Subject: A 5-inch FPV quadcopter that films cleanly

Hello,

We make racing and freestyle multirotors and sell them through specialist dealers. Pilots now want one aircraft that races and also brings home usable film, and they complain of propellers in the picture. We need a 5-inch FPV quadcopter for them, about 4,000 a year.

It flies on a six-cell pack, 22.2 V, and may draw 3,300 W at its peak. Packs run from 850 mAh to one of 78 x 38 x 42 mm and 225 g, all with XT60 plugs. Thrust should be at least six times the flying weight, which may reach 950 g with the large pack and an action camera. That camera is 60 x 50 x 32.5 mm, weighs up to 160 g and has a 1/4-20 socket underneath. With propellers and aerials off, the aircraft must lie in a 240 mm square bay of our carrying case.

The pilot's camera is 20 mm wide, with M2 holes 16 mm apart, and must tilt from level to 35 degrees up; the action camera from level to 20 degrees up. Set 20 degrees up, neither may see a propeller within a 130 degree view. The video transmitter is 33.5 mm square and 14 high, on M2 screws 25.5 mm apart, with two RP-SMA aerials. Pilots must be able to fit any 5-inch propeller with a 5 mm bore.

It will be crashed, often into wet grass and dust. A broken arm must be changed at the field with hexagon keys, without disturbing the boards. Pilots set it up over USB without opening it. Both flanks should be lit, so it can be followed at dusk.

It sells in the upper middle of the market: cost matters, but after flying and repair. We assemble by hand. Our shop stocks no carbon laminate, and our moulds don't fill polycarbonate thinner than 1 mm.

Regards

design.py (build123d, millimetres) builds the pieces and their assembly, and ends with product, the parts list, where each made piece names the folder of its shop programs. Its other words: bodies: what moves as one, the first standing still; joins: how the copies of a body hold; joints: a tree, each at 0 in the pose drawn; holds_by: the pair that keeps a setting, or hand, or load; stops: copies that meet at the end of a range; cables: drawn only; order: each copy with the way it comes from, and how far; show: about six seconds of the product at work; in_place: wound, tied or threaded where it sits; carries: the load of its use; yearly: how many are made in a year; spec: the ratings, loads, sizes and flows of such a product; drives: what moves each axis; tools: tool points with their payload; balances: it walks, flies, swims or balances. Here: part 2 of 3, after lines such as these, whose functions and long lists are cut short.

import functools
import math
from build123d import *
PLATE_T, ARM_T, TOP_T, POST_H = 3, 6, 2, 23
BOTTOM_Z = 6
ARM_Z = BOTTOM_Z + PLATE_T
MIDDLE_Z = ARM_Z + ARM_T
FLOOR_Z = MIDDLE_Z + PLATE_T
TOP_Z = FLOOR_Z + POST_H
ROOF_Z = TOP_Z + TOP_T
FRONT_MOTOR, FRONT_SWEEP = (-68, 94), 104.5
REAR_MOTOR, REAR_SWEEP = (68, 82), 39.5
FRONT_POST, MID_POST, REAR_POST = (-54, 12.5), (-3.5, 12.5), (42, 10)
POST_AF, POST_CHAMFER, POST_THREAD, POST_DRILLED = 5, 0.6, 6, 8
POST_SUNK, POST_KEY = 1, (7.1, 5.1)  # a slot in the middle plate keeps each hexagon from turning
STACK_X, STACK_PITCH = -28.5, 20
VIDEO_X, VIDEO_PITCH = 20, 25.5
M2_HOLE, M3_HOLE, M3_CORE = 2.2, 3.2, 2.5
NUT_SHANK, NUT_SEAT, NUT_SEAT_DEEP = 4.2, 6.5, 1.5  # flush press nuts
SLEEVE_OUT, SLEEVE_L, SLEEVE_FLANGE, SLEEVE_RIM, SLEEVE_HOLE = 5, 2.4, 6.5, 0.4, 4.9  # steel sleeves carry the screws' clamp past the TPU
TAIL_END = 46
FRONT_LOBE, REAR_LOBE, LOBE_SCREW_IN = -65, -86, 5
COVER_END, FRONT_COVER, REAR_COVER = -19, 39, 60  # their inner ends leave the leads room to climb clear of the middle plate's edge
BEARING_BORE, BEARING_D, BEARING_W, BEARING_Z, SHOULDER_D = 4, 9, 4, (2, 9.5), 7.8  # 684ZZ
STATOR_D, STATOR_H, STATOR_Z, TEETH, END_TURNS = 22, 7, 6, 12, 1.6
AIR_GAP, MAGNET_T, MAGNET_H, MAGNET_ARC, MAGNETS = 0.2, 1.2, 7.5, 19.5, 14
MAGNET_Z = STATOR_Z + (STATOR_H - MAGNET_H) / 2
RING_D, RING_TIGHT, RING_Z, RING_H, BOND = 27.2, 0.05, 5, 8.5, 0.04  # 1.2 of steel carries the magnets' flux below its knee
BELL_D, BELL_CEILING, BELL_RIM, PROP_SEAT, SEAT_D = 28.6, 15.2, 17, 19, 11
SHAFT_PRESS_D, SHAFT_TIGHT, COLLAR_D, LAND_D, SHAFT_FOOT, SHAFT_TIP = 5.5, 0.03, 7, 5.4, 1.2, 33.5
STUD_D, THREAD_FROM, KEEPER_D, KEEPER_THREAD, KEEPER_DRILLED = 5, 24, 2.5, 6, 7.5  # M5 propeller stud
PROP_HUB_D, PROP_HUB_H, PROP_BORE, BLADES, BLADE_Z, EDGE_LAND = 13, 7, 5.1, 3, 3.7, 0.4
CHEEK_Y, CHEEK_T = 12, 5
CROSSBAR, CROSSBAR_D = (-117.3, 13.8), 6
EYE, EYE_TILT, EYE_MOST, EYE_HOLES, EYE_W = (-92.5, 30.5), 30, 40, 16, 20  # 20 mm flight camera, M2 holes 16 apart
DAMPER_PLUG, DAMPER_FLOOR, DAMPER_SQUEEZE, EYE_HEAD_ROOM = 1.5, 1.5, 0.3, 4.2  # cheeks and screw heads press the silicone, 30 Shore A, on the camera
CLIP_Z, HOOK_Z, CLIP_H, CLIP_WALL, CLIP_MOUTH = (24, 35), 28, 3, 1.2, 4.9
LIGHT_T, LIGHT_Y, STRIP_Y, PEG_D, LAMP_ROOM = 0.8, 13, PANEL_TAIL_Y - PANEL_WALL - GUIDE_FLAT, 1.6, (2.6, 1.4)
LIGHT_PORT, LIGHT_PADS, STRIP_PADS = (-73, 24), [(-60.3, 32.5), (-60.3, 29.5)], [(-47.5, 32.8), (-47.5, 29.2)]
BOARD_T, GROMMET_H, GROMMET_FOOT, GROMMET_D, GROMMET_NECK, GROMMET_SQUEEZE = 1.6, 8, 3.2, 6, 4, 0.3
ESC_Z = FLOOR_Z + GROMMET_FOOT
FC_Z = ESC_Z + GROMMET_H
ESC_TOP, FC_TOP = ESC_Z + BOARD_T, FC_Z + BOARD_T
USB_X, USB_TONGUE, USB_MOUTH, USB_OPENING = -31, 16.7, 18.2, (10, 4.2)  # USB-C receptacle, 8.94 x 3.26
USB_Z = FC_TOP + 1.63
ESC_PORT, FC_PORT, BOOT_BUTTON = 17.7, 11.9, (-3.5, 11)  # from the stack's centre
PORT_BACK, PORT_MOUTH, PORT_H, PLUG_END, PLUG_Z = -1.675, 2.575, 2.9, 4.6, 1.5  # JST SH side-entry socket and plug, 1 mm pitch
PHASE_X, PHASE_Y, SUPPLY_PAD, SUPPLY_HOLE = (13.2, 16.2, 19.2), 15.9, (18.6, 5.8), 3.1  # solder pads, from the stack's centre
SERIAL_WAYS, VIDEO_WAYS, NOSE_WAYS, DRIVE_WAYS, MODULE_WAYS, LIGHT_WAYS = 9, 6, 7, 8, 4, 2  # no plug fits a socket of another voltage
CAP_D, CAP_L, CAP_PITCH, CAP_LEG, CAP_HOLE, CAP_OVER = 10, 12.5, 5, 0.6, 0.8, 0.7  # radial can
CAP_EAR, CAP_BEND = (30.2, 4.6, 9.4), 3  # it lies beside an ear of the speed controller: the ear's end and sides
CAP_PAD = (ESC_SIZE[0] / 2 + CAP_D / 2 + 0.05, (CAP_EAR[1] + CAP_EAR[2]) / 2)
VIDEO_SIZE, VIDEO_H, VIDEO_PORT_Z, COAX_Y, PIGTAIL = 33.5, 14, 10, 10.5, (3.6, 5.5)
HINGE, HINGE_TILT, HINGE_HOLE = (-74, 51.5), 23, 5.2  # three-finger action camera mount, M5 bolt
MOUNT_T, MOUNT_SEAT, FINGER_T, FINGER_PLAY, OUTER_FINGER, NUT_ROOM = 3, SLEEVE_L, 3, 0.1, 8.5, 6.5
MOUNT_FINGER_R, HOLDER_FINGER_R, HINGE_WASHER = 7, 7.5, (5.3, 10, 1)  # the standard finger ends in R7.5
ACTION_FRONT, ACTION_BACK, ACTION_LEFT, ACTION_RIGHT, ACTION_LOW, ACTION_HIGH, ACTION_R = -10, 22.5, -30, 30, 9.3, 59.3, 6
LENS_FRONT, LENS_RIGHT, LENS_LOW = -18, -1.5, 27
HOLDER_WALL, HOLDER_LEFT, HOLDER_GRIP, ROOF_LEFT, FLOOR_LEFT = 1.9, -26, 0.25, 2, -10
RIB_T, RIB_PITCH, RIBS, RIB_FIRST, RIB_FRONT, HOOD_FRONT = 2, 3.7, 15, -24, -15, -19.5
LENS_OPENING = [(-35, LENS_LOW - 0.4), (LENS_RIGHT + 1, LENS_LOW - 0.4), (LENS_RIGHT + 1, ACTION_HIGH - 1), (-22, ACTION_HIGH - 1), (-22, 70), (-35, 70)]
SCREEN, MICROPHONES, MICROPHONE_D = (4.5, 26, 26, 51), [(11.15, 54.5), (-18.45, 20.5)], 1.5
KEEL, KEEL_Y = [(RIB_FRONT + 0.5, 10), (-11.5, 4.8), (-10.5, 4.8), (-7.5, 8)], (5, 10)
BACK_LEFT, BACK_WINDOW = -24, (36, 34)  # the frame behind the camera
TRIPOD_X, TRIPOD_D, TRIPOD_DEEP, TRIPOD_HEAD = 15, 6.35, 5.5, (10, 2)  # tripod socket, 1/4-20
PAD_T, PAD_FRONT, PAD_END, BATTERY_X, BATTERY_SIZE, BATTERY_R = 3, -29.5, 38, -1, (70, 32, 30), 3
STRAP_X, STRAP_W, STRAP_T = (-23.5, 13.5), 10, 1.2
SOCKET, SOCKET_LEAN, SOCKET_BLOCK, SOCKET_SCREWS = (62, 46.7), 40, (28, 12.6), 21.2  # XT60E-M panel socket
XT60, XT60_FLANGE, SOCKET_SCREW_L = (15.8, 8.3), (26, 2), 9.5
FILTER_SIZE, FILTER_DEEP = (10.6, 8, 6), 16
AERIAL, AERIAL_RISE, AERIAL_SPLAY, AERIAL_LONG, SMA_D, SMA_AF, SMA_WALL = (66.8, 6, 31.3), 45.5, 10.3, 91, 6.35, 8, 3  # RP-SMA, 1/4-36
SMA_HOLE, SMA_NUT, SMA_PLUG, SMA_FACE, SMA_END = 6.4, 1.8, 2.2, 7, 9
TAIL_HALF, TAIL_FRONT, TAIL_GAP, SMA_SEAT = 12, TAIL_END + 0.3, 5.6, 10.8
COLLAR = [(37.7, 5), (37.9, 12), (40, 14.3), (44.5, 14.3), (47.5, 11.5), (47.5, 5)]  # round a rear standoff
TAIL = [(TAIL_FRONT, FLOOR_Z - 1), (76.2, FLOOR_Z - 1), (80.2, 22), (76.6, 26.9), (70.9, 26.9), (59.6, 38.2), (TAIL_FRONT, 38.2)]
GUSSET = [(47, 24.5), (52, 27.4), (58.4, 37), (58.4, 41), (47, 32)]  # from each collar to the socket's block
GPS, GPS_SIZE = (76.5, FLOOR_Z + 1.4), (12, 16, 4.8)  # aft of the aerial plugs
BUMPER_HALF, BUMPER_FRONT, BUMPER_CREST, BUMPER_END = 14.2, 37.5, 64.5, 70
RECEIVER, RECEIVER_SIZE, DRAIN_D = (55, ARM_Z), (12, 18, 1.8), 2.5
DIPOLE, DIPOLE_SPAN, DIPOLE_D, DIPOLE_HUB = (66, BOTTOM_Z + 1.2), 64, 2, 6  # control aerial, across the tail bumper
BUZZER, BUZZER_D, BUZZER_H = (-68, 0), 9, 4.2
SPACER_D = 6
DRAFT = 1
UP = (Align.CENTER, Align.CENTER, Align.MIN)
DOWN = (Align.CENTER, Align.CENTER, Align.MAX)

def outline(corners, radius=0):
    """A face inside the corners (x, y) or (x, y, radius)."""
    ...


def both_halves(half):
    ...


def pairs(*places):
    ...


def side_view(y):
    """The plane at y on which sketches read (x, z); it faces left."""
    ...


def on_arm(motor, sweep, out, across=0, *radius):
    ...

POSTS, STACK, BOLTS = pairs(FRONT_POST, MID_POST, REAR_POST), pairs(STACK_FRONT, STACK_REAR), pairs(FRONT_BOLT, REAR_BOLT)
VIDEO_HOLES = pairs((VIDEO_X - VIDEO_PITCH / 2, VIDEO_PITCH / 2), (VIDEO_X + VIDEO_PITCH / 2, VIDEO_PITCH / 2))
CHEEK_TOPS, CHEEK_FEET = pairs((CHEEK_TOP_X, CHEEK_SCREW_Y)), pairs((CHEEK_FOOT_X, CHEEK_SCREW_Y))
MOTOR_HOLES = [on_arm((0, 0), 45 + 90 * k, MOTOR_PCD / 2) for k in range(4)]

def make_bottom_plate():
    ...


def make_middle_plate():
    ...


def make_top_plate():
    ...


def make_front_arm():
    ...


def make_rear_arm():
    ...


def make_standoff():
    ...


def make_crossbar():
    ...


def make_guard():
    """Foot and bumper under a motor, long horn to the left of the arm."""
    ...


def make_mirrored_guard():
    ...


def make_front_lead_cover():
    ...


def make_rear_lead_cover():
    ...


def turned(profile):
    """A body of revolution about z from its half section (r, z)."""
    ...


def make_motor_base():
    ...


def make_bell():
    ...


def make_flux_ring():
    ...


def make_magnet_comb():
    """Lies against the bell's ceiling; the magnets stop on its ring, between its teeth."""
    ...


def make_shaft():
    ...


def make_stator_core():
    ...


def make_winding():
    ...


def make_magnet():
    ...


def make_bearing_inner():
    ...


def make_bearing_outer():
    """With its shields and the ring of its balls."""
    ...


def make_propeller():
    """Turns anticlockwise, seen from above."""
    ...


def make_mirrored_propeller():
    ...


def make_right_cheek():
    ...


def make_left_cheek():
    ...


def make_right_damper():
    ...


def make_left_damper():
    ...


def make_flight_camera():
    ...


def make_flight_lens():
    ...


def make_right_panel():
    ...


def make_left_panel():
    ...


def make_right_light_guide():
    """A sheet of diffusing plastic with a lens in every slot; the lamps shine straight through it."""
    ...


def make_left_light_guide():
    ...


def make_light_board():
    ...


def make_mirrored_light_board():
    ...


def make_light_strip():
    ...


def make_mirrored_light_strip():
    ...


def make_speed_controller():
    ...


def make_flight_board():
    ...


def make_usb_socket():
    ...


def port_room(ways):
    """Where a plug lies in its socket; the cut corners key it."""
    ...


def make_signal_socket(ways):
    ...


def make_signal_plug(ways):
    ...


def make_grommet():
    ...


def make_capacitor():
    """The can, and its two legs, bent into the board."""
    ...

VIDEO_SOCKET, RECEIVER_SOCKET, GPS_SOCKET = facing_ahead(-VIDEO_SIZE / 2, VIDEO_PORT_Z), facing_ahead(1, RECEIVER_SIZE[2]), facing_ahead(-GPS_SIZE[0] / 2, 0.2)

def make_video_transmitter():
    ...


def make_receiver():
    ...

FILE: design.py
def make_control_aerial():
    """A T dipole along z."""
    r, hub, end = DIPOLE_D / 2, DIPOLE_HUB / 2, DIPOLE_SPAN / 2
    half = [(r + 0.6, hub), (r, hub), (r, end - 5), (r + 0.4, end - 4.5), (r + 0.4, end - 0.5), (r, end), (0, end)]
    return turned(half + [(a, -z) for a, z in reversed(half)])


def make_satellite_module():
    with BuildPart() as unit:
        Box(*GPS_SIZE[:2], GPS_SIZE[2] - 1.6, align=UP)
        with Locations((0, 0, GPS_SIZE[2])):
            Box(11, 11, 1.6, align=DOWN)  # patch aerial
        add(GPS_SOCKET * port_room(MODULE_WAYS), mode=Mode.SUBTRACT)
    return unit.part


def make_buzzer():
    return turned([(0, 0), (BUZZER_D / 2, 0), (BUZZER_D / 2, BUZZER_H), (1, BUZZER_H), (1, BUZZER_H - 1), (0, BUZZER_H - 1)])


# ---------------------------------------------------------------- action camera

def finger(profile, y0, y1, view):
    """A hinge finger from y0 to y1 with the side view profile; view is its drafted section."""
    with BuildPart() as piece:
        with BuildSketch(side_view(y1)):
            add(profile)
        extrude(amount=y1 - y0)
        add(view, mode=Mode.INTERSECT)
    return piece.part


def finger_profile(radius, front, back, level):
    """A round eye at the origin with tangents to a root from front to back."""
    side = math.copysign(1, level)
    with BuildSketch() as sketch:
        touch = []
        for x, way in ((front, side), (back, -side)):
            angle = math.atan2(level, x) + way * math.acos(radius / math.hypot(x, level))
            touch.append((radius * math.cos(angle), radius * math.sin(angle)))
        with BuildLine():
            Polyline(touch[0], (front, level), (back, level), touch[1])
            ThreePointArc(touch[1], (0, -side * radius), touch[0])
        make_face()
    return sketch.face()


def make_camera_base():
    x, z = HINGE[0], HINGE[1] - ROOF_Z
    gap = FINGER_T + 2 * FINGER_PLAY
    lean = (z + MOUNT_FINGER_R - MOUNT_T) * math.tan(math.radians(DRAFT / 2))
    with BuildPart() as fingers:
        with BuildSketch(Plane.YZ.offset(x)):
            for y0, y1 in ((-OUTER_FINGER, -FINGER_T / 2 - gap), (-FINGER_T / 2, FINGER_T / 2), (FINGER_T / 2 + gap, OUTER_FINGER)):
                add(outline([(y0 - lean / 2, MOUNT_T), (y1 + lean / 2, MOUNT_T), (y1 - lean / 2, z + MOUNT_FINGER_R), (y0 + lean / 2, z + MOUNT_FINGER_R)]))
        extrude(amount=15, both=True)
        with BuildSketch(Plane.XZ), Locations((x, z)):
            add(finger_profile(MOUNT_FINGER_R - 0.1, -9, 11, MOUNT_T - z))
        extrude(amount=15, both=True, mode=Mode.INTERSECT)
    with BuildPart() as base:
        with BuildSketch():
            add(outline(both_halves([(-93, 8, 3), (-95, 11.5, 1), (-95, 18, 2), (-86, 18, 2), (-81, 14, 3), (-64, 13, 3), (-59, 16.5, 2), (-49.5, 16.5, 2), (-49.5, 9, 1), (-54, 5, 2)])))
        extrude(amount=MOUNT_T, taper=5)
        add(fingers.part)
        screws = CHEEK_TOPS + pairs(FRONT_POST)
        with BuildSketch(Plane.XY.offset(MOUNT_SEAT)):  # the screws lie in open seats
            with Locations(*[(a + math.copysign(2, a - x), b + math.copysign(2, b)) for a, b in screws]):
                RectangleRounded(SLEEVE_FLANGE + 4.3, SLEEVE_FLANGE + 4.3, 3)
        extrude(amount=MOUNT_T, mode=Mode.SUBTRACT)
        with Locations(*screws):
            Cylinder(SLEEVE_HOLE / 2, MOUNT_T, align=UP, mode=Mode.SUBTRACT)
        for y in (-(FINGER_T + gap) / 2, (FINGER_T + gap) / 2):  # the slots' floors clear a standard finger
            with BuildSketch(side_view(y)), Locations((x, z)):
                Circle(HOLDER_FINGER_R + 0.2)
            extrude(amount=(gap - lean) / 2, both=True, mode=Mode.SUBTRACT)
        with BuildSketch(side_view(OUTER_FINGER + lean / 2)), Locations((x, z)):  # room for a socket spanner on the nut
            Circle(NUT_ROOM)
        extrude(amount=-10, mode=Mode.SUBTRACT)
        with BuildSketch(side_view(15)), Locations((x, z)):
            Circle(HINGE_HOLE / 2)
        extrude(amount=30, mode=Mode.SUBTRACT)
    return base.part


def action_section(grown=0):
    """The action camera seen from the front, (y, z)."""
    with BuildSketch() as sketch:
        with Locations(((ACTION_LEFT + ACTION_RIGHT) / 2, (ACTION_LOW + ACTION_HIGH) / 2)):
            RectangleRounded(ACTION_RIGHT - ACTION_LEFT + 2 * grown, ACTION_HIGH - ACTION_LOW + 2 * grown, ACTION_R + grown)
    return sketch.face()


def along_camera(*stations):
    """A body along the action camera through stations (x, how far it stands off the camera)."""
    return Solid.make_loft([(Plane.YZ.offset(x) * action_section(grown)).outer_wire() for x, grown in stations], ruled=True)


def holder_room(reach=70):
    """The camera's room, open to the left; it grips toward its closed end."""
    with BuildPart() as room:
        with BuildSketch(side_view(ACTION_RIGHT)), Locations(((ACTION_FRONT + ACTION_BACK) / 2, (ACTION_LOW + ACTION_HIGH) / 2)):
            Rectangle(ACTION_BACK - ACTION_FRONT - 2 * HOLDER_GRIP, ACTION_HIGH - ACTION_LOW - 2 * HOLDER_GRIP)
        extrude(amount=reach, taper=-DRAFT / 2)
        fillet(room.faces().sort_by(Axis.Y)[-1].edges().filter_by(Axis.X), ACTION_R)
    return room.part


RIB_Y = [RIB_FIRST + k * RIB_PITCH for k in range(RIBS)]
KEELS = [y for y in RIB_Y if KEEL_Y[0] < abs(y) < KEEL_Y[1]]


def make_camera_holder():
    """Front, roof, back and floor close a ring round the camera; it slides in from the left, and a tripod screw locks it."""
    wall, end = ACTION_FRONT - HOLDER_WALL, ACTION_BACK + HOLDER_WALL
    low, high = ACTION_LOW - HOLDER_WALL, ACTION_HIGH + HOLDER_WALL
    divider = next(y for y in RIB_Y if y > LENS_RIGHT + 2)
    plain = [(wall + 0.5, low + 0.4), (RIB_FRONT, low + 3), (RIB_FRONT, high - 3), (wall + 0.5, high - 0.4)]
    chin = [(wall + 0.5, low + 0.4), (RIB_FRONT, low + 3), (RIB_FRONT, LENS_LOW - 5.5), (HOOD_FRONT, LENS_LOW - 2), (HOOD_FRONT, LENS_LOW + 2),
            (LENS_FRONT - 0.2, LENS_LOW + 2), (LENS_FRONT - 0.2, LENS_LOW - 0.2), (wall + 0.5, LENS_LOW - 0.4)]
    brow = [(wall + 0.5, high - 0.4), (HOOD_FRONT + 2, high - 0.6), (HOOD_FRONT, high - 2.6), (HOOD_FRONT, high - 5), (LENS_FRONT - 0.2, high - 5),
            (LENS_FRONT - 0.2, ACTION_HIGH - 1.2), (wall + 0.5, ACTION_HIGH - 1)]
    cheek = [*chin[:4], (HOOD_FRONT, high - 2.6), *brow[1::-1]]
    with BuildPart() as holder:
        add(along_camera((wall, HOLDER_WALL - 0.2), (0, HOLDER_WALL), (end, HOLDER_WALL - 0.25)))
        for y in RIB_Y:
            for view in [chin, brow] if y < divider else [cheek] if y == divider else [plain]:
                if view is not brow or y > RIB_FIRST:
                    add(rib(view, y))
        for y in KEELS:
            add(rib(KEEL, y, KEEL[-1][0]))
        for y0 in (-FINGER_T * 1.5 - FINGER_PLAY, FINGER_T / 2 + FINGER_PLAY):
            with BuildPart(mode=Mode.PRIVATE) as drafted:
                with BuildSketch():
                    add(outline([(0, y0), (13, y0 + 0.12), (13, y0 + FINGER_T - 0.12), (0, y0 + FINGER_T), (-13, y0 + FINGER_T - 0.12), (-13, y0 + 0.12)]))
                extrude(amount=10, both=True)
            add(finger(finger_profile(HOLDER_FINGER_R, wall + 0.5, HOLDER_FINGER_R - 0.5, low + 0.5), y0 - 1, y0 + FINGER_T + 1, drafted.part))
        add(holder_room(), mode=Mode.SUBTRACT)
        with Locations((TRIPOD_X, 0, 0)):
            Cylinder(TRIPOD_D / 2 + 0.1, ACTION_LOW + 1, align=UP, mode=Mode.SUBTRACT)
        with BuildSketch():  # open on the left
            add(outline([(-25, HOLDER_LEFT + 0.3), (0, HOLDER_LEFT), (26, HOLDER_LEFT + 0.3), (26, -40), (-25, -40)]))
        extrude(amount=70, mode=Mode.SUBTRACT)
        add(holder_openings(), mode=Mode.SUBTRACT)
        add(holder_cutaways(), mode=Mode.SUBTRACT)
        with BuildSketch(side_view(10)):
            Circle(HINGE_HOLE / 2)
        extrude(amount=20, mode=Mode.SUBTRACT)
    return holder.part


def rib(view, y, root=ACTION_FRONT):
    with BuildPart() as piece:
        with BuildSketch():
            add(outline([(HOOD_FRONT - 1, y - RIB_T / 2 + 0.15), (HOOD_FRONT - 1, y + RIB_T / 2 - 0.15), (root, y + RIB_T / 2), (root, y - RIB_T / 2)]))
        extrude(amount=70)
        with BuildSketch(side_view(y)):
            add(outline(view))
        extrude(amount=RIB_T, both=True, mode=Mode.INTERSECT)
    return piece.part


def holder_openings():
    """In front: lens opening, screen window, slots between the ribs and a microphone hole. Behind: the frame's window and edges."""
    wall, middle = ACTION_FRONT - HOLDER_WALL, (ACTION_LOW + ACTION_HIGH) / 2
    with BuildPart() as cuts:
        with BuildSketch(Plane.YZ.offset(wall)):
            add(outline(LENS_OPENING))
            for k in range(6):
                with Locations((RIB_FIRST + (k + 0.5) * RIB_PITCH, (ACTION_LOW + LENS_LOW) / 2 - 0.5)):
                    Rectangle(RIB_PITCH - RIB_T, 10)
            with Locations(MICROPHONES[0]):
                Circle(MICROPHONE_D / 2)
        extrude(amount=HOLDER_WALL + 0.4)
        with BuildSketch(Plane.YZ.offset(RIB_FRONT - 0.5)):
            add(outline([(SCREEN[0], SCREEN[2]), (SCREEN[1], SCREEN[2]), (SCREEN[1], SCREEN[3]), (SCREEN[0], SCREEN[3])]))
        extrude(amount=ACTION_FRONT - RIB_FRONT + 0.9, taper=DRAFT)
        with BuildSketch(Plane.YZ.offset(ACTION_BACK - 1)):
            with Locations((0, middle)):
                RectangleRounded(*BACK_WINDOW, 3)
            add(outline([(-40, 0), (FLOOR_LEFT, 0), (FLOOR_LEFT, ACTION_LOW + 0.5), (BACK_LEFT + 3, ACTION_LOW + 2), (BACK_LEFT, ACTION_LOW + 5), (BACK_LEFT, ACTION_HIGH - 5),
                         (BACK_LEFT + 3, ACTION_HIGH - 2), (ROOF_LEFT + 0.5, ACTION_HIGH - 0.5), (ROOF_LEFT + 0.5, 70), (-40, 70)]))
        extrude(amount=5)
    return cuts.part


def holder_cutaways(reach=40):
    """The roof is open on the left, and the floor narrows toward the back."""
    with BuildPart() as cuts:
        with BuildSketch(Plane.XY.offset(ACTION_HIGH - 1)):
            add(outline([(ACTION_FRONT, -reach), (ACTION_FRONT, ROOF_LEFT), (ACTION_BACK - 1, ROOF_LEFT + 0.5), (ACTION_BACK - 1, -reach)]))
        extrude(amount=8)
        with BuildSketch():
            add(outline([(3, -reach), (3, HOLDER_LEFT), (12, FLOOR_LEFT - 0.2), (ACTION_BACK - 1, FLOOR_LEFT), (ACTION_BACK - 1, -reach)]))
        extrude(amount=ACTION_LOW + 1)
    return cuts.part


def make_action_camera():
    with BuildPart() as camera:
        with BuildSketch(Plane.YZ.offset(ACTION_FRONT)):
            add(action_section())
        extrude(amount=ACTION_BACK - ACTION_FRONT)
        fillet(camera.faces().sort_by(Axis.X)[-1].edges(), 3)
        with BuildSketch(Plane.YZ.offset(ACTION_FRONT)):  # lens housing
            add(outline([(ACTION_LEFT + 0.3, LENS_LOW), (LENS_RIGHT, LENS_LOW), (LENS_RIGHT, ACTION_HIGH - 1.4), (ACTION_LEFT + 0.3, ACTION_HIGH - 1.4)], 4.5))
        extrude(amount=LENS_FRONT - ACTION_FRONT)
        chamfer(camera.faces().sort_by(Axis.X)[0].edges(), 1.2)
        with BuildSketch(side_view(ACTION_LEFT)):  # side door and its button
            add(outline([(-8.5, 12.5), (19, 12.5), (19, 56), (-8.5, 56)], 2.5))
            add(outline([(-7.9, 13.1), (18.4, 13.1), (18.4, 55.4), (-7.9, 55.4)], 1.9), mode=Mode.SUBTRACT)
            with Locations((5.5, 33.5)):
                Circle(2)
                Circle(1.4, mode=Mode.SUBTRACT)
        extrude(amount=-1.3, mode=Mode.SUBTRACT)
        with BuildSketch(Plane.YZ.offset(ACTION_FRONT)), Locations(*MICROPHONES):
            Circle(MICROPHONE_D / 2)
        extrude(amount=1, mode=Mode.SUBTRACT)
        with Locations((TRIPOD_X, 0, ACTION_LOW)):
            Cylinder(TRIPOD_D / 2, TRIPOD_DEEP, align=UP, mode=Mode.SUBTRACT)
        with BuildSketch(Plane.YZ.offset(ACTION_BACK)):  # rear screen
            add(action_section(-5))
        extrude(amount=-0.3, mode=Mode.SUBTRACT)
    return camera.part


# ---------------------------------------------------------------- battery and tail

PAD = both_halves([(PAD_FRONT, 14.5, 2), (MID_POST[0] - 6, 14.5, 2), (MID_POST[0] - 3.5, 8.5, 2), (MID_POST[0] + 3.5, 8.5, 2),
                   (MID_POST[0] + 6, 14.5, 2), (PAD_END, 14.5, 2)])  # notched round the screws


def make_battery_pad():
    with BuildPart() as pad:
        with BuildSketch():
            add(outline(PAD))
        extrude(amount=PAD_T)
    return pad.part


def make_battery():
    with BuildPart() as pack:
        Box(*BATTERY_SIZE, align=UP)
        fillet(pack.edges().filter_by(Axis.X), BATTERY_R)
        fillet(pack.faces().filter_by(Axis.X).edges(), 1.5)
    return pack.part


def strap(tail):
    """A hook-and-loop band round battery and top plate; tail: the front view of its lapped end."""
    half, high = BATTERY_SIZE[1] / 2, ROOF_Z + PAD_T + BATTERY_SIZE[2]
    with BuildPart() as band:
        with BuildSketch(Plane.YZ):
            for grown, mode in ((STRAP_T, Mode.ADD), (0, Mode.SUBTRACT)):
                y, low, top = half + grown, TOP_Z - grown, high + grown
                add(outline([(-y, low, grown + 0.1), (y, low, grown + 0.1), (y, top, BATTERY_R + grown), (-y, top, BATTERY_R + grown)]), mode=mode)
            add(outline(tail, 0.4))
        extrude(amount=STRAP_W / 2, both=True)
    return band.part


def make_front_strap():
    return strap([(16.8, 46), (18.5, 46), (18.5, 72), (16.8, 72)])


def make_rear_strap():
    return strap([(-16.8, 68), (-18.4, 68), (-18.4, 76), (-15.5, 79), (12, 80), (12, 77.9), (9, 77.9), (9, 78.6), (-12, 77.9), (-13, 76.8), (-15.5, 76), (-16.8, 74)])


SOCKET_AT = Pos(SOCKET[0], 0, SOCKET[1]) * Rot(0, 90 - SOCKET_LEAN, 0) * Rot(0, 0, 90)
AERIALS = [Pos(AERIAL[0], side * AERIAL[1], AERIAL[2]) * Rot(0, 90 - AERIAL_RISE, 0) * Rot(-side * AERIAL_SPLAY, 0, 0) * Rot(0, 0, -side * AERIAL_SPLAY) for side in (-1, 1)]


def xt60_section(grown=0):
    """The XT60 outline: its two cut corners key the plug, and lie at the minus pole."""
    x, y = XT60[0] / 2 + grown, XT60[1] / 2 + grown
    return outline(both_halves([(-x, y - 2.4), (2.4 - x, y), (x, y)]), 0.4)


def socket_room(reach):
    """The battery socket's pocket, the filter's tunnel, the screws' pilots and the grooves of the front face, from reach outside the mouth."""
    thick = SOCKET_BLOCK[1] / 2
    with BuildPart() as room:
        loft([xt60_section(0.17), Pos(0, 0, -12.2) * xt60_section(0.05)])
        with BuildSketch():
            SlotOverall(XT60_FLANGE[0] + 0.2, XT60[1] + 0.4)
        extrude(amount=-XT60_FLANGE[1])
        with BuildSketch():
            Rectangle(2 * TAIL_GAP + 0.3, XT60[1] + 0.3)
        extrude(amount=-FILTER_DEEP - FILTER_SIZE[2] - 1, taper=DRAFT / 2)
        with GridLocations(SOCKET_SCREWS, 0, 2, 1):
            Cone(0.75, 0.85, SOCKET_SCREW_L + 1.5, align=DOWN)
        with BuildSketch(), Locations((0, thick)), GridLocations(5, 0, 4, 1):
            RegularPolygon(0.9, 4)
        extrude(amount=-17, taper=DRAFT / 2)
        with BuildSketch():
            Rectangle(SOCKET_BLOCK[0] + 2, SOCKET_BLOCK[1] + 2)
        extrude(amount=reach)
    return SOCKET_AT * room.part


def drafted_room(corners, reach):
    """The room round the corners (x, y, z), drawn out forward and down along the battery socket's axis."""
    spread, near = reach * math.tan(math.radians(DRAFT / 2)), [(SOCKET_AT.inverse() * Pos(*corner)).position for corner in corners]
    far = [p + (a * spread, b * spread, -reach) for p in near for a in (-1, 1) for b in (-1, 1)]
    return SOCKET_AT * ConvexPolyhedron(near + far, align=None, mode=Mode.PRIVATE)


def tail_hollow(reach=50):
    """The gap between the collars, the room for plugs and pigtails, and a channel for each aerial socket's hexagon."""
    mouth = GPS[0] - GPS_SIZE[0] / 2
    with BuildPart() as hollow:
        add(drafted_room([(TAIL_FRONT + 0.1, side * TAIL_GAP, z) for z in (FLOOR_Z - 1, ROOF_Z) for side in (-1, 1)], reach))
        add(drafted_room([(x, side * TAIL_GAP, z) for x, z in ((50, 34), (56, 32), (68, FLOOR_Z - 1)) for side in (-1, 1)], reach))
        add(drafted_room([(x, side * (MODULE_WAYS / 2 + 1.2), z) for x in (mouth - 8, mouth + 0.1) for z in (GPS[1], GPS[1] + 3.7) for side in (-1, 1)], reach))
        for place in AERIALS:
            add(drafted_room([(place * Pos(*on_arm((0, 0), 60 * k, (SMA_AF + 0.2) / math.sqrt(3)), z)).position for k in range(6) for z in (-SMA_WALL, -30)], reach))
    return hollow.part


def satellite_room():
    """The satellite module's pocket, open aft and to the right."""
    with BuildPart() as room:
        with BuildSketch(side_view(-GPS_SIZE[1] / 2)), Locations((GPS[0] - GPS_SIZE[0] / 2, GPS[1])):
            Rectangle(*GPS_SIZE[::2], align=Align.MIN)
        extrude(amount=-2 * GPS_SIZE[1], taper=-DRAFT / 2)
    return room.part


def tail_moulding():
    wide, thick = SOCKET_BLOCK[0] / 2, SOCKET_BLOCK[1] / 2
    with BuildPart() as block:
        with BuildSketch():
            add(outline(both_halves([(-wide, thick - 3), (3 - wide, thick - 0.1), (0, thick + 0.1), (wide - 3, thick - 0.1), (wide, thick - 3)])))
        extrude(amount=-26)
    with BuildPart() as collar:
        with BuildSketch(Plane.XY.offset(FLOOR_Z)):
            add(outline(COLLAR))
        extrude(amount=POST_H + 1)
        with BuildSketch(Plane.YZ):  # the top plate squeezes it
            add(outline([(0, TOP_Z + 0.3), (15, TOP_Z), (15, ROOF_Z), (0, ROOF_Z)]))
        extrude(amount=50, mode=Mode.SUBTRACT)
        with BuildSketch(side_view(COLLAR[0][1])), Locations((REAR_POST[0] + 1, HOOK_Z + CLIP_H / 2)):  # window for the panel's hook
            Rectangle(10, CLIP_H + 0.3, align=(Align.MAX, Align.CENTER))
        extrude(amount=-10, taper=-DRAFT, mode=Mode.SUBTRACT)
    with BuildPart() as mount:
        with BuildSketch(Plane.XZ):
            add(outline(TAIL))
        extrude(amount=TAIL_HALF, both=True, taper=DRAFT)
        add(SOCKET_AT * block.part)
        with BuildSketch(Plane.XZ):
            add(outline(GUSSET))
        extrude(amount=wide - 0.2, both=True, taper=DRAFT / 2)
        split(bisect_by=Plane.YZ.offset(TAIL_FRONT + 0.3))
        split(bisect_by=Plane.XY.offset(FLOOR_Z))
        add([collar.part, mirror(collar.part, Plane.XZ, mode=Mode.PRIVATE)])
        with Locations(*AERIALS):
            Cone(SMA_SEAT / 2 + 0.5, SMA_SEAT / 2 - 0.3, SMA_WALL - 0.5, align=DOWN)
        add([socket_room(1), tail_hollow(), satellite_room()], mode=Mode.SUBTRACT)
        with Locations(*AERIALS):  # seats of the nuts
            Cone(SMA_SEAT / 2, SMA_SEAT / 2 + 2, 2, align=UP, mode=Mode.SUBTRACT)
        for side in (-1, 1):  # flutes along the platform
            with Locations(Location((66, side * TAIL_HALF, FLOOR_Z + 6.5), (45, 0, 0))):
                Box(16, 1.2, 1.2, mode=Mode.SUBTRACT)
    return mount.part


def make_tail_mount():
    with BuildPart() as mount:
        add(tail_moulding())
        with Locations(*[(x, y, FLOOR_Z) for x, y in pairs(REAR_POST)]):  # stretched over the standoffs' corners
            Cylinder(POST_AF / 2, POST_H + 1, align=UP, mode=Mode.SUBTRACT)
        with Locations(*AERIALS):
            Cylinder(SMA_HOLE / 2, SMA_WALL, align=DOWN, mode=Mode.SUBTRACT)
    return mount.part


DRAINS = pairs((RECEIVER[0] + 3.5, RECEIVER_SIZE[1] / 2 + 0.7))


def make_tail_bumper():
    with BuildPart() as bumper:
        with BuildSketch(Plane.XY.offset(ARM_Z)):
            add(outline(both_halves([(BUMPER_FRONT, BUMPER_HALF, 3), (BUMPER_END - 8, BUMPER_HALF, 5), (BUMPER_END, BUMPER_HALF - 1.5, 2)])))
        extrude(amount=ARM_T, taper=DRAFT)
        with BuildSketch(Plane.XY.offset(ARM_Z)):
            add(outline(both_halves([(TAIL_END + 0.3, BUMPER_HALF, 0.5), (BUMPER_END - 8, BUMPER_HALF, 5), (BUMPER_END, BUMPER_HALF - 1.5, 2)])))
        extrude(amount=-PLATE_T)
        with BuildSketch(Plane.XZ):
            add(outline([(BUMPER_CREST, MIDDLE_Z), (BUMPER_END + 0.5, MIDDLE_Z), (BUMPER_END + 0.5, BOTTOM_Z + 0.5)]))
        extrude(amount=20, both=True, mode=Mode.SUBTRACT)
        with BuildSketch(Plane.XY.offset(RECEIVER[1])):  # the receiver's pocket
            with Locations((RECEIVER[0], 0)):
                RectangleRounded(RECEIVER_SIZE[0] + 2, RECEIVER_SIZE[1] + 4, 1.5)
        extrude(amount=ARM_T, taper=-DRAFT, mode=Mode.SUBTRACT)
        with BuildSketch(Plane.XY.offset(RECEIVER[1] + 1.2)), Locations((TAIL_END - 1, 0)):  # cored against sink
            RectangleRounded(12, 9, 1.5)
        extrude(amount=ARM_T, taper=-DRAFT, mode=Mode.SUBTRACT)
        with Locations(*[(x, y, BOTTOM_Z) for x, y in DRAINS]):  # drains; the aerial's lead passes one
            Cylinder(DRAIN_D / 2, PLATE_T, align=UP, mode=Mode.SUBTRACT)
        with BuildSketch(side_view(20)), Locations(DIPOLE):  # the control aerial snaps into a groove
            Circle(DIPOLE_D / 2)
            Rectangle(DIPOLE_D - 0.4, 2, align=(Align.CENTER, Align.MAX))
        extrude(amount=40, mode=Mode.SUBTRACT)
        with Locations((DIPOLE[0], 0, BOTTOM_Z)):
            Box(DIPOLE_D + 1.6, DIPOLE_HUB + 0.4, 3, align=UP, mode=Mode.SUBTRACT)
        with BuildSketch(Plane.XY.offset(BOTTOM_Z)):  # the way of its lead
            add(outline([(DIPOLE[0] - 1, -0.9), (DIPOLE[0] - 1, 0.9), (DRAINS[1][0] + 0.6, DRAINS[1][1]), (DRAINS[1][0] - 0.6, DRAINS[1][1] - 1.2), (DIPOLE[0] - 3.5, -0.9)]))
        extrude(amount=1.5, mode=Mode.SUBTRACT)
        with Locations(*[(x, y, ARM_Z) for x, y in pairs(REAR_POST)]):
            Cone(SPACER_D / 2, SPACER_D / 2 + 0.1, ARM_T, align=UP, mode=Mode.SUBTRACT)
        for side in (-1, 1):  # flutes
            with BuildSketch(side_view(side * BUMPER_HALF)), Locations((57, ARM_Z + 2)):
                SlotOverall(11, 1.8)
                with Locations((6, 2.2)):
                    Circle(0.8)
            extrude(amount=0.4, both=True, mode=Mode.SUBTRACT)
    return bumper.part


def make_battery_socket():
    with BuildPart() as socket:
        extrude(xt60_section(), -12, dir=(0, 0, 1))
        with BuildSketch():
            SlotOverall(XT60_FLANGE[0], XT60[1])
            with GridLocations(SOCKET_SCREWS, 0, 2, 1):
                Circle(1.2, mode=Mode.SUBTRACT)
        extrude(amount=-XT60_FLANGE[1])
        extrude(xt60_section(-0.8), -8, dir=(0, 0, 1), mode=Mode.SUBTRACT)
        with Locations((0, 0, -1)), GridLocations(7.2, 0, 2, 1):
            Cylinder(1.75, 15, align=DOWN)  # pins and solder cups
    return socket.part


def make_spark_filter():
    with BuildPart() as unit:
        Box(*FILTER_SIZE, align=DOWN)
        chamfer(unit.edges().filter_by(Axis.Z), 0.8)
    return unit.part


def make_battery_plug():
    with BuildPart() as plug:
        extrude(xt60_section(), 11, dir=(0, 0, 1))
        chamfer(plug.edges().group_by(Axis.Z)[-1], 0.3)
        extrude(xt60_section(-0.85), -7.5, dir=(0, 0, 1))
        with GridLocations(7.2, 0, 2, 1):
            Cylinder(1.75, 7.5, align=DOWN, mode=Mode.SUBTRACT)
        with Locations((0, 0, 2)), GridLocations(0, XT60[1], 1, 2):  # finger grips
            Box(9, 0.8, 5, align=UP, mode=Mode.SUBTRACT)
    return plug.part

def make_aerial_socket():
    with BuildPart() as socket:
        with BuildSketch(Plane.XY.offset(-SMA_WALL)):
            RegularPolygon(SMA_AF / 2, 6, major_radius=False)
        extrude(amount=-2)
        with Locations((0, 0, -SMA_WALL)):
            Cylinder(SMA_D / 2, SMA_WALL + SMA_FACE, align=UP)
            Cylinder(1.5, 6, align=DOWN)
    return socket.part


def make_aerial_plug():
    with BuildPart() as plug:
        with BuildSketch():
            RegularPolygon(SMA_AF / 2, 6, major_radius=False)
        extrude(amount=SMA_END)
        add(turned([(0, SMA_PLUG), (4, SMA_PLUG), (4.7, SMA_PLUG + 0.5), (4.7, SMA_END - 0.5), (4, SMA_END), (0, SMA_END)]), mode=Mode.INTERSECT)
        Cylinder(SMA_D / 2, SMA_FACE, align=UP, mode=Mode.SUBTRACT)
    return plug.part


def make_aerial():
    ends = [on_arm((0, 0), 45 + 90 * k, r) + (AERIAL_LONG + way * z,) for k in range(4) for way in (-1, 1) for r, z in ((7.2, 7), (3.6, 10.5))]
    waist = [on_arm((0, 0), 90 * k, 7.2 * math.sqrt(2)) + (AERIAL_LONG,) for k in range(4)]
    with BuildPart() as aerial:
        add(turned([(0, SMA_END), (3.1, SMA_END), (3.1, 17), (1.8, 25), (1.8, AERIAL_LONG), (0, AERIAL_LONG)]))
        ConvexPolyhedron(ends + waist, align=None)  # faceted cap
    return aerial.part


# ---------------------------------------------------------------- fasteners

BUTTON_HEADS = {2: (3.5, 1.3, 1.3), 2.5: (4.7, 1.4, 1.5), 3: (5.7, 1.65, 2), 5: (9.5, 2.75, 3)}  # across, high, key


def make_button_screw(d, length):
    across, high, key = BUTTON_HEADS[d]
    with BuildPart() as screw:
        with BuildSketch(Plane.XZ):
            with BuildLine():
                Polyline((key * 0.62, high), (0, high), (0, -length), (d * 0.38, -length), (d / 2, d * 0.12 - length), (d / 2, 0), (across / 2, 0), (across / 2, high * 0.15))
                RadiusArc((across / 2, high * 0.15), (key * 0.62, high), -across * 0.55)
            make_face()
        revolve(axis=Axis.Z)
        with BuildSketch(Plane.XY.offset(high)):
            RegularPolygon(key / 2, 6, major_radius=False)
        extrude(amount=-high * 0.65, mode=Mode.SUBTRACT)
    return screw.part


def make_cap_screw():
    with BuildPart() as screw:  # M2 x 6
        add(turned([(0, -6), (0.76, -6), (1, -5.76), (1, 0), (1.9, 0), (1.9, 1.8), (1.75, 2), (0, 2)]))
        with BuildSketch(Plane.XY.offset(2)):
            RegularPolygon(0.75, 6, major_radius=False)
        extrude(amount=-1.1, mode=Mode.SUBTRACT)
    return screw.part


def make_tapping_screw():
    with BuildPart() as screw:
        add(turned([(0, -SOCKET_SCREW_L), (0.2, -SOCKET_SCREW_L), (1.1, 1.75 - SOCKET_SCREW_L), (1.1, 0), (2.1, 0), (2.1, 1.05), (1.4, 1.8), (0, 1.8)]))
        for turn in (0, 90):
            with Locations((0, 0, 1.8)):
                Box(2.2, 0.5, 1, rotation=(0, 0, turn), align=DOWN, mode=Mode.SUBTRACT)
    return screw.part


def make_nut(d, flats, high):
    with BuildPart() as nut:
        with BuildSketch():
            RegularPolygon(flats / 2, 6, major_radius=False)
        extrude(amount=high)
        add(turned([(d / 2, 0), (flats / 2, 0), (flats * 0.6, flats * 0.07), (flats * 0.6, high - flats * 0.07), (flats / 2, high), (d / 2, high)]), mode=Mode.INTERSECT)
    return nut.part


def make_lock_nut(d, flats, high, over_all):
    with BuildPart() as nut:
        add(make_nut(d, flats, high))
        add(turned([(d / 2, high), (flats * 0.47, high), (flats * 0.4, over_all), (d / 2, over_all)]))  # nylon collar
    return nut.part


def make_propeller_nut():
    with BuildPart() as nut:
        add(make_nut(STUD_D, 8, 5.2))
        add(turned([(STUD_D / 2, 0), (5.7, 0), (5.7, 0.8), (4, 1.6), (3.9, 6.3), (3.2, 7), (STUD_D / 2, 7)]))  # flange and nylon collar
    return nut.part


def make_press_nut():
    return turned([(1.5, -0.9), (NUT_SHANK / 2, -0.9), (NUT_SHANK / 2, 0), (3.15, 0), (3.15, NUT_SEAT_DEEP), (1.5, NUT_SEAT_DEEP)])


def make_spacer():
    return turned([(M3_HOLE / 2, 0), (SPACER_D / 2, 0), (SPACER_D / 2, ARM_T), (M3_HOLE / 2, ARM_T)])


def make_washer(bore, outside, thick):
    return turned([(bore / 2, 0), (outside / 2, 0), (outside / 2, thick), (bore / 2, thick)])


def make_screw_sleeve():
    """Its foot stands on the laminate, the screw's head on its flange."""
    bore, barrel, flange, top = M3_HOLE / 2, SLEEVE_OUT / 2, SLEEVE_FLANGE / 2, SLEEVE_L + SLEEVE_RIM
    return turned([(bore, 0), (barrel - 0.15, 0), (barrel, 0.3), (barrel, SLEEVE_L), (flange, SLEEVE_L), (flange, top), (bore, top)])


def make_tripod_screw():
    (across, high), r = TRIPOD_HEAD, TRIPOD_D / 2
    with BuildPart() as screw:
        add(turned([(0, -TRIPOD_D), (r - 0.7, -TRIPOD_D), (r, 0.7 - TRIPOD_D), (r, 0), (across / 2, 0), (across / 2, high - 0.5), (across / 2 - 0.5, high), (0, high)]))
        with BuildSketch(Plane.XY.offset(high)):
            RegularPolygon(2, 6, major_radius=False)
        extrude(amount=-2.5, mode=Mode.SUBTRACT)
    return screw.part


def make_o_ring():
    with BuildPart() as ring:
        Torus(2.5, 0.5)
    return ring.part


# ---------------------------------------------------------------- places

# Each rotor: its name, where its arm ends, and its sense (1: anticlockwise from above)
ROTORS = [(f"{row} {'left' if side < 0 else 'right'} rotor", Pos(x, side * y, 0) * Rot(0, 0, side * sweep), side * sense)
          for row, (x, y), sweep, sense in (("front", FRONT_MOTOR, FRONT_SWEEP, 1), ("rear", REAR_MOTOR, REAR_SWEEP, -1)) for side in (-1, 1)]
TIPS = [tip for _, tip, _ in ROTORS]
MOTORS = [Pos(0, 0, MIDDLE_Z) * tip for tip in TIPS]
BLADE_TURNS = (170, 20, 165, 75)
EYE_AT = Pos(EYE[0], 0, EYE[1]) * Rot(0, EYE_TILT, 0)
HINGE_AT = Pos(HINGE[0], 0, HINGE[1]) * Rot(0, HINGE_TILT, 0)
OVER = Rot(180, 0, 0)
KEEPER_Z = SHAFT_FOOT - 0.5
DRIVE_PORTS = [Pos(STACK_X - x, 0, z) * Rot(0, 0, 180) for x, z in ((ESC_PORT, ESC_TOP), (FC_PORT, FC_TOP))]
SERIAL_PORT, VIDEO_PORT = Pos(STACK_X + FC_PORT, 0, FC_TOP), Pos(STACK_X + FC_PORT, 0, FC_Z) * OVER
NOSE_PORT = Pos(STACK_X - FC_PORT, 0, FC_Z) * Rot(0, 180, 0)
LIGHT_PORTS = [Pos(LIGHT_PORT[0], side * (LIGHT_Y - LIGHT_T), LIGHT_PORT[1]) * Rot(side * 90, 0, 0) for side in (-1, 1)]
VIDEO_AT, RECEIVER_AT, GPS_AT = Pos(VIDEO_X, 0, FLOOR_Z), Pos(RECEIVER[0], 0, RECEIVER[1]), Pos(GPS[0], 0, GPS[1])
CAP_AT = Pos(STACK_X + CAP_PAD[0], CAP_PAD[1] - CAP_BEND, ESC_TOP + CAP_OVER) * Rot(90, 0, 0)
SLEEVES = [tip * Pos(x, y, ARM_Z) * OVER for tip in TIPS for x, y in MOTOR_HOLES] + [Pos(x, y, ROOF_Z) for x, y in CHEEK_TOPS + pairs(FRONT_POST)]
MOTOR_SEATS, BASE_SEATS = ([place * Pos(0, 0, SLEEVE_L + SLEEVE_RIM) for place in some] for some in (SLEEVES[:-4], SLEEVES[-4:]))

if __name__ == "__main__":
    front_arm, rear_arm, standoff, grommet, press_nut, spacer = make_front_arm(), make_rear_arm(), make_standoff(), make_grommet(), make_press_nut(), make_spacer()
    guard, mirrored_guard, front_cover, rear_cover = make_guard(), make_mirrored_guard(), make_front_lead_cover(), make_rear_lead_cover()
    motor_base, core, winding, bell, flux_ring, magnet, shaft = make_motor_base(), make_stator_core(), make_winding(), make_bell(), make_flux_ring(), make_magnet(), make_shaft()
    inner, outer, o_ring, washer, propeller_nut = make_bearing_inner(), make_bearing_outer(), make_o_ring(), make_washer(2.7, 6, 0.5), make_propeller_nut()
    propeller, mirrored_propeller, comb, sleeve = make_propeller(), make_mirrored_propeller(), make_magnet_comb(), make_screw_sleeve()
    aerial_socket, aerial_nut, aerial_plug, aerial = make_aerial_socket(), make_nut(SMA_D, 7.9, SMA_NUT), make_aerial_plug(), make_aerial()
    m3 = {length: make_button_screw(3, length) for length in (6, 8, 10, 12, 16, 32)}
    keeper, eye_screw, cap_screw, tapping_screw, stack_nut = make_button_screw(2.5, 5), make_button_screw(2, 4), make_cap_screw(), make_tapping_screw(), make_lock_nut(3, 5.5, 2.4, 4)
    sockets, plugs = ({ways: make(ways) for ways in (SERIAL_WAYS, VIDEO_WAYS, NOSE_WAYS, DRIVE_WAYS, MODULE_WAYS, LIGHT_WAYS)} for make in (make_signal_socket, make_signal_plug))
    hubs = [Pos(m.position) * Pos(0, 0, PROP_SEAT) * Rot(0, 0, turn) for m, turn in zip(MOTORS, BLADE_TURNS)]
    assembly = Compound(children=[
        Pos(0, 0, BOTTOM_Z) * make_bottom_plate(),  # Bottom plate-1
        Pos(0, 0, MIDDLE_Z) * make_middle_plate(),  # Middle plate-1
        Pos(0, 0, TOP_Z) * make_top_plate(),  # Top plate-1
        Pos(0, 0, MIDDLE_Z) * OVER * front_arm,  # Front arm-1
        Pos(0, 0, ARM_Z) * front_arm,  # Front arm-2
        Pos(0, 0, MIDDLE_Z) * OVER * rear_arm,  # Rear arm-1
        Pos(0, 0, ARM_Z) * rear_arm,  # Rear arm-2
        *[Pos(x, y, FLOOR_Z - NUT_SEAT_DEEP) * press_nut for x, y in STACK + BOLTS],  # Press nut
        *[Pos(x, y, ARM_Z) * spacer for x, y in pairs(REAR_POST)],  # Spacer
        *[Pos(x, y, FLOOR_Z - POST_SUNK) * standoff for x, y in POSTS],  # Standoff
        *[Pos(x, y, BOTTOM_Z) * OVER * m3[16] for x, y in POSTS],  # Post screw
        *[Pos(x, y, BOTTOM_Z) * OVER * m3[12] for x, y in BOLTS],  # Arm screw
        *[Pos(x, y, BOTTOM_Z) * OVER * m3[32] for x, y in STACK],  # Stack screw
        *[Pos(x, y, ROOF_Z) * m3[6] for x, y in pairs(MID_POST, REAR_POST)],  # Top screw
        *[tip * guard for tip in TIPS[1:3]],  # Guard
        *[tip * mirrored_guard for tip in TIPS[::3]],  # Mirrored guard
        *[m * Pos(COVER_END, 0, 0) * front_cover for m in MOTORS[:2]],  # Front lead cover
        *[m * Pos(COVER_END, 0, 0) * rear_cover for m in MOTORS[2:]],  # Rear lead cover
        *[place * sleeve for place in SLEEVES],  # Screw sleeve
        *[place * m3[12] for place in MOTOR_SEATS],  # Motor screw
        *[m * motor_base for m in MOTORS],  # Motor base
        *[m * Pos(0, 0, STATOR_Z) * core for m in MOTORS],  # Stator core
        *[m * Pos(0, 0, STATOR_Z) * winding for m in MOTORS],  # Winding
        *[m * Pos(0, 0, z) * outer for m in MOTORS for z in BEARING_Z],  # Bearing outer ring
        *[m * Pos(0, 0, z) * inner for m in MOTORS for z in BEARING_Z],  # Bearing inner ring
        *[m * bell for m in MOTORS],  # Bell
        *[m * Pos(0, 0, RING_Z) * flux_ring for m in MOTORS],  # Flux ring
        *[m * Pos(0, 0, MAGNET_Z + MAGNET_H) * comb for m in MOTORS],  # Magnet comb
        *[m * Pos(0, 0, MAGNET_Z) * Rot(0, 0, k * 360 / MAGNETS) * magnet for m in MOTORS for k in range(MAGNETS)],  # Magnet
        *[m * shaft for m in MOTORS],  # Shaft
        *[m * Pos(0, 0, (SHAFT_FOOT + BEARING_Z[0]) / 2) * o_ring for m in MOTORS],  # Preload ring
        *[m * Pos(0, 0, KEEPER_Z) * washer for m in MOTORS],  # Shaft washer
        *[m * Pos(0, 0, KEEPER_Z) * OVER * keeper for m in MOTORS],  # Shaft screw
        *[hub * propeller for hub in hubs[1:3]],  # Propeller
        *[hub * mirrored_propeller for hub in hubs[::3]],  # Mirrored propeller
        *[hub * Pos(0, 0, PROP_HUB_H) * propeller_nut for hub in hubs],  # Propeller nut
        make_left_cheek(),  # Left cheek-1
        make_right_cheek(),  # Right cheek-1
        make_left_damper(),  # Left damper-1
        make_right_damper(),  # Right damper-1
        Pos(CROSSBAR[0], CHEEK_Y, CROSSBAR[1]) * Rot(90, 0, 0) * make_crossbar(),  # Crossbar-1
        *[Pos(CROSSBAR[0], side * (CHEEK_Y + CHEEK_T), CROSSBAR[1]) * Rot(-side * 90, 0, 0) * m3[10] for side in (-1, 1)],  # Crossbar screw
        *[Pos(x, y, BOTTOM_Z) * OVER * m3[8] for x, y in CHEEK_FEET],  # Cheek screw
        EYE_AT * make_flight_camera(),  # Flight camera-1
        EYE_AT * make_flight_lens(),  # Flight lens-1
        *[EYE_AT * Pos(0, side * (EYE_W / 2 + DAMPER_FLOOR), z) * Rot(-side * 90, 0, 0) * eye_screw for side in (-1, 1) for z in (0, -EYE_HOLES)],  # Camera screw
        make_left_panel(),  # Left panel-1
        make_right_panel(),  # Right panel-1
        make_left_light_guide(),  # Left light guide-1
        make_right_light_guide(),  # Right light guide-1
        Pos(0, LIGHT_T - LIGHT_Y, 0) * Rot(90, 0, 0) * make_light_board(),  # Light board-1
        Pos(0, LIGHT_Y - LIGHT_T, 0) * Rot(-90, 0, 0) * make_mirrored_light_board(),  # Mirrored light board-1
        Pos(0, LIGHT_T - STRIP_Y, 0) * Rot(90, 0, 0) * make_light_strip(),  # Light strip-1
        Pos(0, STRIP_Y - LIGHT_T, 0) * Rot(-90, 0, 0) * make_mirrored_light_strip(),  # Mirrored light strip-1
        *[place * sockets[LIGHT_WAYS] for place in LIGHT_PORTS],  # Light socket
        *[place * plugs[LIGHT_WAYS] for place in LIGHT_PORTS],  # Light plug
        Pos(STACK_X, 0, ESC_Z) * make_speed_controller(),  # Speed controller-1
        Pos(STACK_X, 0, FC_Z) * make_flight_board(),  # Flight board-1
        Pos(USB_X, -USB_MOUTH, USB_Z) * make_usb_socket(),  # USB socket-1
        *[place * sockets[DRIVE_WAYS] for place in DRIVE_PORTS],  # Drive socket
        *[place * plugs[DRIVE_WAYS] for place in DRIVE_PORTS],  # Drive plug
        SERIAL_PORT * sockets[SERIAL_WAYS],  # Serial socket-1
        SERIAL_PORT * plugs[SERIAL_WAYS],  # Serial plug-1
        VIDEO_PORT * sockets[VIDEO_WAYS],  # Video socket-1
        *[place * plugs[VIDEO_WAYS] for place in (VIDEO_PORT, VIDEO_AT * VIDEO_SOCKET)],  # Video plug
        *[place * plugs[MODULE_WAYS] for place in (RECEIVER_AT * RECEIVER_SOCKET, GPS_AT * GPS_SOCKET)],  # Module plug
        NOSE_PORT * sockets[NOSE_WAYS],  # Nose socket-1
        NOSE_PORT * plugs[NOSE_WAYS],  # Nose plug-1
        *[Pos(x, y, FLOOR_Z + level * GROMMET_H) * grommet for level in (0, 1) for x, y in STACK],  # Grommet
        *[Pos(x, y, FLOOR_Z + 2 * GROMMET_H - GROMMET_SQUEEZE) * stack_nut for x, y in STACK],  # Stack nut
        CAP_AT * make_capacitor(),  # Capacitor-1
        VIDEO_AT * make_video_transmitter(),  # Video transmitter-1
        *[Pos(x, y, MIDDLE_Z) * OVER * cap_screw for x, y in VIDEO_HOLES],  # Transmitter screw
        Pos(*BUZZER, ARM_Z) * make_buzzer(),  # Buzzer-1
        make_tail_bumper(),  # Tail bumper-1
        RECEIVER_AT * make_receiver(),  # Receiver-1
        Pos(DIPOLE[0], 0, DIPOLE[1]) * Rot(90, 0, 0) * make_control_aerial(),  # Control aerial-1
        make_tail_mount(),  # Tail mount-1
        GPS_AT * make_satellite_module(),  # Satellite module-1
        SOCKET_AT * make_battery_socket(),  # Battery socket-1
        SOCKET_AT * Pos(0, 0, -FILTER_DEEP) * make_spark_filter(),  # Spark filter-1
        *[SOCKET_AT * Pos(side * SOCKET_SCREWS / 2, 0, 0) * tapping_screw for side in (-1, 1)],  # Socket screw
        SOCKET_AT * make_battery_plug(),  # Battery plug-1
        *[place * aerial_socket for place in AERIALS],  # Aerial socket
        *[place * aerial_nut for place in AERIALS],  # Aerial nut
        *[place * aerial_plug for place in AERIALS],  # Aerial plug
        *[place * aerial for place in AERIALS],  # Aerial
        Pos(0, 0, ROOF_Z) * make_battery_pad(),  # Battery pad-1
        Pos(BATTERY_X, 0, ROOF_Z + PAD_T) * make_battery(),  # Battery-1
        Pos(STRAP_X[0], 0, 0) * make_front_strap(),  # Front strap-1
        Pos(STRAP_X[1], 0, 0) * make_rear_strap(),  # Rear strap-1
        Pos(0, 0, ROOF_Z) * make_camera_base(),  # Camera base-1
        *[place * m3[10] for place in BASE_SEATS],  # Base screw
        HINGE_AT * make_camera_holder(),  # Camera holder-1
        HINGE_AT * make_action_camera(),  # Action camera-1
        HINGE_AT * Pos(TRIPOD_X, 0, ACTION_LOW - HOLDER_WALL + 0.2) * OVER * make_tripod_screw(),  # Tripod screw-1
        Pos(HINGE[0], -OUTER_FINGER, HINGE[1]) * Rot(90, 0, 0) * make_button_screw(5, 25),  # Hinge bolt-1
        Pos(HINGE[0], OUTER_FINGER, HINGE[1]) * Rot(-90, 0, 0) * make_washer(*HINGE_WASHER),  # Hinge washer-1
        Pos(HINGE[0], OUTER_FINGER + HINGE_WASHER[2], HINGE[1]) * Rot(-90, 0, 0) * make_lock_nut(5, 8, 4.7, 6.2),  # Hinge nut-1
    ])


def copies(name, *numbers):
    return [f"{name}-{n}" for n in numbers]


def share(name, each, k):
    """The copies of a piece that belong to rotor k."""
    return copies(name, *range(each * k + 1, each * (k + 1) + 1))


def thread(d, pitch, start, end, male=False):
    return {"male": male, "d": d, "pitch": pitch, "from": list(start), "to": list(end)}


def put(names, way=None, travel=40):
    return {"put": [names] if isinstance(names, str) else names} | ({"from": list(way), "travel": travel} if way else {})


def axis_of(place, way=(0, 0, 1)):
    return [round(v, 4) for v in (place * Pos(*way)).position - place.position]


def spot(place, point, way, body="frame"):
    return [body, [round(v, 2) for v in (place * Pos(*point)).position], axis_of(place, way)]


def cable(d, colour, *stations):
    return {"d": d, "finish": colour + " rubber", "through": [s if isinstance(s[0], str) else spot(Pos(), *s) for s in stations]}


ABOVE, BELOW, LEFT, RIGHT, AFT, AHEAD = (0, 0, 1), (0, 0, -1), (0, -1, 0), (0, 1, 0), (1, 0, 0), (-1, 0, 0)
PROPELLERS = ["Mirrored propeller-1", "Propeller-1", "Propeller-2", "Mirrored propeller-2"]
GUARDS = ["Mirrored guard-1", "Guard-1", "Guard-2", "Mirrored guard-2"]
ARMS = copies("Front arm", 1, 2) + copies("Rear arm", 1, 2)
COVERS = copies("Front lead cover", 1, 2) + copies("Rear lead cover", 1, 2)
SPINNING = ("Bell", "Flux ring", "Magnet comb", "Shaft", "Preload ring", "Shaft washer", "Shaft screw", "Propeller nut")


def motor_steps(k):
    n, (low, high) = k + 1, (2 * k + 1, 2 * k + 2)
    rotor = [put(f"Bell-{n}"), put(f"Shaft-{n}", BELOW), put(f"Flux ring-{n}", BELOW, 15), put(f"Magnet comb-{n}", BELOW, 15), put(share("Magnet", MAGNETS, k), BELOW, 15)]
    return [{"group": f"motor {n}", "steps": [
        put(f"Motor base-{n}"), put([f"Bearing outer ring-{low}", f"Bearing inner ring-{low}"], BELOW, 10),
        put([f"Bearing outer ring-{high}", f"Bearing inner ring-{high}"], ABOVE, 10), put([f"Stator core-{n}", f"Winding-{n}"], ABOVE, 15),
        {"group": f"bell {n}", "steps": rotor}, put(f"@bell {n}", ABOVE, 20),
        put(f"Preload ring-{n}", BELOW, 8), put(f"Shaft washer-{n}", BELOW, 8), put(f"Shaft screw-{n}", BELOW, 10)]},
        {"group": f"guard {n}", "steps": [put(GUARDS[k]), put(share("Screw sleeve", 4, k), BELOW, 12)]},
        put(f"@motor {n}", ABOVE, 10), put(f"@guard {n}", BELOW, 15), put(share("Motor screw", 4, k), BELOW, 20)]


def phase_leads(k):
    """Three 20 AWG leads from a winding, under the cover and through the panel's notch, to the pads under the speed controller."""
    front, side = k < 2, (-1, 1)[k % 2]
    lobe, end = (FRONT_LOBE, -1) if front else (REAR_LOBE, 1)
    leads = []
    for lane, pad in zip((-1.9, 0, 1.9), PHASE_X):
        y = -lane * side * end
        leads.append(cable(1.8, "black", spot(MOTORS[k], (-8.8, y, 3.7), (-1, 0, -0.7)), spot(MOTORS[k], (COVER_END + 2, y, 1.05), AHEAD),
                           spot(MOTORS[k], (lobe + 8, y, 1.05), AHEAD), spot(MOTORS[k], (lobe + 2, y, 3.3), (-1, 0, 0.7)),
                           ((STACK_X + end * pad, side * PHASE_Y, ESC_Z - 0.9), (0.3 if front else -1.1, -side, 0))))
    return leads


def module_leads(side, way, socket):
    """Four wires from the flight board's serial plug over the video transmitter and down behind it, by (x, z, fall), to a module's plug."""
    leads, (x, z, fall) = [], way
    for k, colour in enumerate(("red", "black", "yellow", "white")):
        pin = k - (MODULE_WAYS - 1) / 2
        y = side * 1.4 + 0.7 * pin
        leads.append(cable(0.6, colour, ((REAR_PLUGS, side * 2.5 + pin, FC_TOP + PLUG_Z), (1, -side * 0.1, 0)), ((VIDEO_FRONT, y, OVER_VIDEO), AFT), ((VIDEO_REAR - 1.5, y, OVER_VIDEO), AFT),
                           ((VIDEO_REAR + 5.5, y, OVER_VIDEO - 5), (0.6, 0, -1)), ((x, y, z), (1, 0, -fall)), spot(socket, (PLUG_END, -pin, PLUG_Z), AHEAD)))
    return leads


def supply_lead(side, colour):
    """12 AWG, from the speed controller over capacitor and transmitter to the spark filter."""
    y, over = side * SUPPLY_PAD[1], OVER_VIDEO + 3.4
    return cable(4.2, colour, ((STACK_X + SUPPLY_PAD[0], y, ESC_TOP), (0.1, 0, 1)), ((-4.5, y, 31), (1, 0, 0.65)), ((VIDEO_FRONT, y, over - 1.8), (1, 0, 0.3)),
                 ((VIDEO_X, y, over), AFT), ((VIDEO_REAR, side * 2.6, over), (1, -side * 0.1, 0)), ((REAR_POST[0] + 2, side * 2.3, over), AFT))


def light_leads(side, port):
    """A pair from the nose plug to a light board's plug, and a pair from that board past the standoff to its strip."""
    return [lead for (pole, colour), (x0, z0), (x1, z1) in zip(POLES, LIGHT_PADS, STRIP_PADS) for lead in (
        cable(0.7, colour, ((FRONT_PLUGS, side * (2.5 + pole / 2), FC_Z - PLUG_Z), AHEAD), ((FRONT_POST[0], side * (7.4 + 0.4 * pole), FC_Z - 1.8), (-1, side * 0.4, -0.2)),
              spot(port, (PLUG_END, -pole / 2, PLUG_Z), AHEAD)),
        cable(0.6, colour, ((x0, side * (LIGHT_Y + 0.3), z0), (1, side, 0)), ((FRONT_POST[0], side * STRIP_Y, z0), (1, side * 0.15, 0)), ((x1, side * (STRIP_Y + 0.3), z1), AFT)))]


ESC_PLUG, FRONT_PLUGS, REAR_PLUGS = STACK_X - ESC_PORT - PLUG_END, STACK_X - FC_PORT - PLUG_END, STACK_X + FC_PORT + PLUG_END
VIDEO_FRONT, VIDEO_REAR, OVER_VIDEO = VIDEO_X - VIDEO_SIZE / 2, VIDEO_X + VIDEO_SIZE / 2, FLOOR_Z + VIDEO_H + 1
POLES = ((1, "red"), (-1, "black"))
CARBON = {"material": "phenolic laminate", "finish": "#38383a plastic"}
GREEN_TPU, BLACK_TPU = {"material": "TPU", "finish": "#19d322 plastic"}, {"material": "TPU", "finish": "#353537 plastic"}
ANODISED = {"material": "aluminium 7075-T6", "finish": "#4b4b4e anodised"}
SMOKED, OPAL_GREEN = {"material": "PC", "finish": "#464649 plastic"}, {"material": "PC", "finish": "#22e62a plastic"}
GREY_NYLON = {"material": "PA6-GF30", "finish": "#a2a4a6 plastic"}  # it fills the blades' thin edges, where polycarbonate freezes
BOARD = {"material": "FR4", "finish": "black plastic"}
STATOR, BEARING = "wound stator 2207, 12 teeth, 0.2 insulated laminations, 1750 KV, 25.2 V 40 A", "BEARING 684"
FLIGHT_CAMERA, AERIAL_UNIT = "digital flight camera, 20 mm, 155 degree lens", "5.8 GHz circular polarised aerial, 100 mm, RP-SMA"
HINGE_RANGE = [-60, 5]  # from 37 degrees down, where the holder meets its base, to 28 degrees up, against the battery
SIGNAL_SOCKET, SIGNAL_PLUG = ({"material": "PA66", "finish": "white plastic", "grams": grams} for grams in (0.2, 0.1))
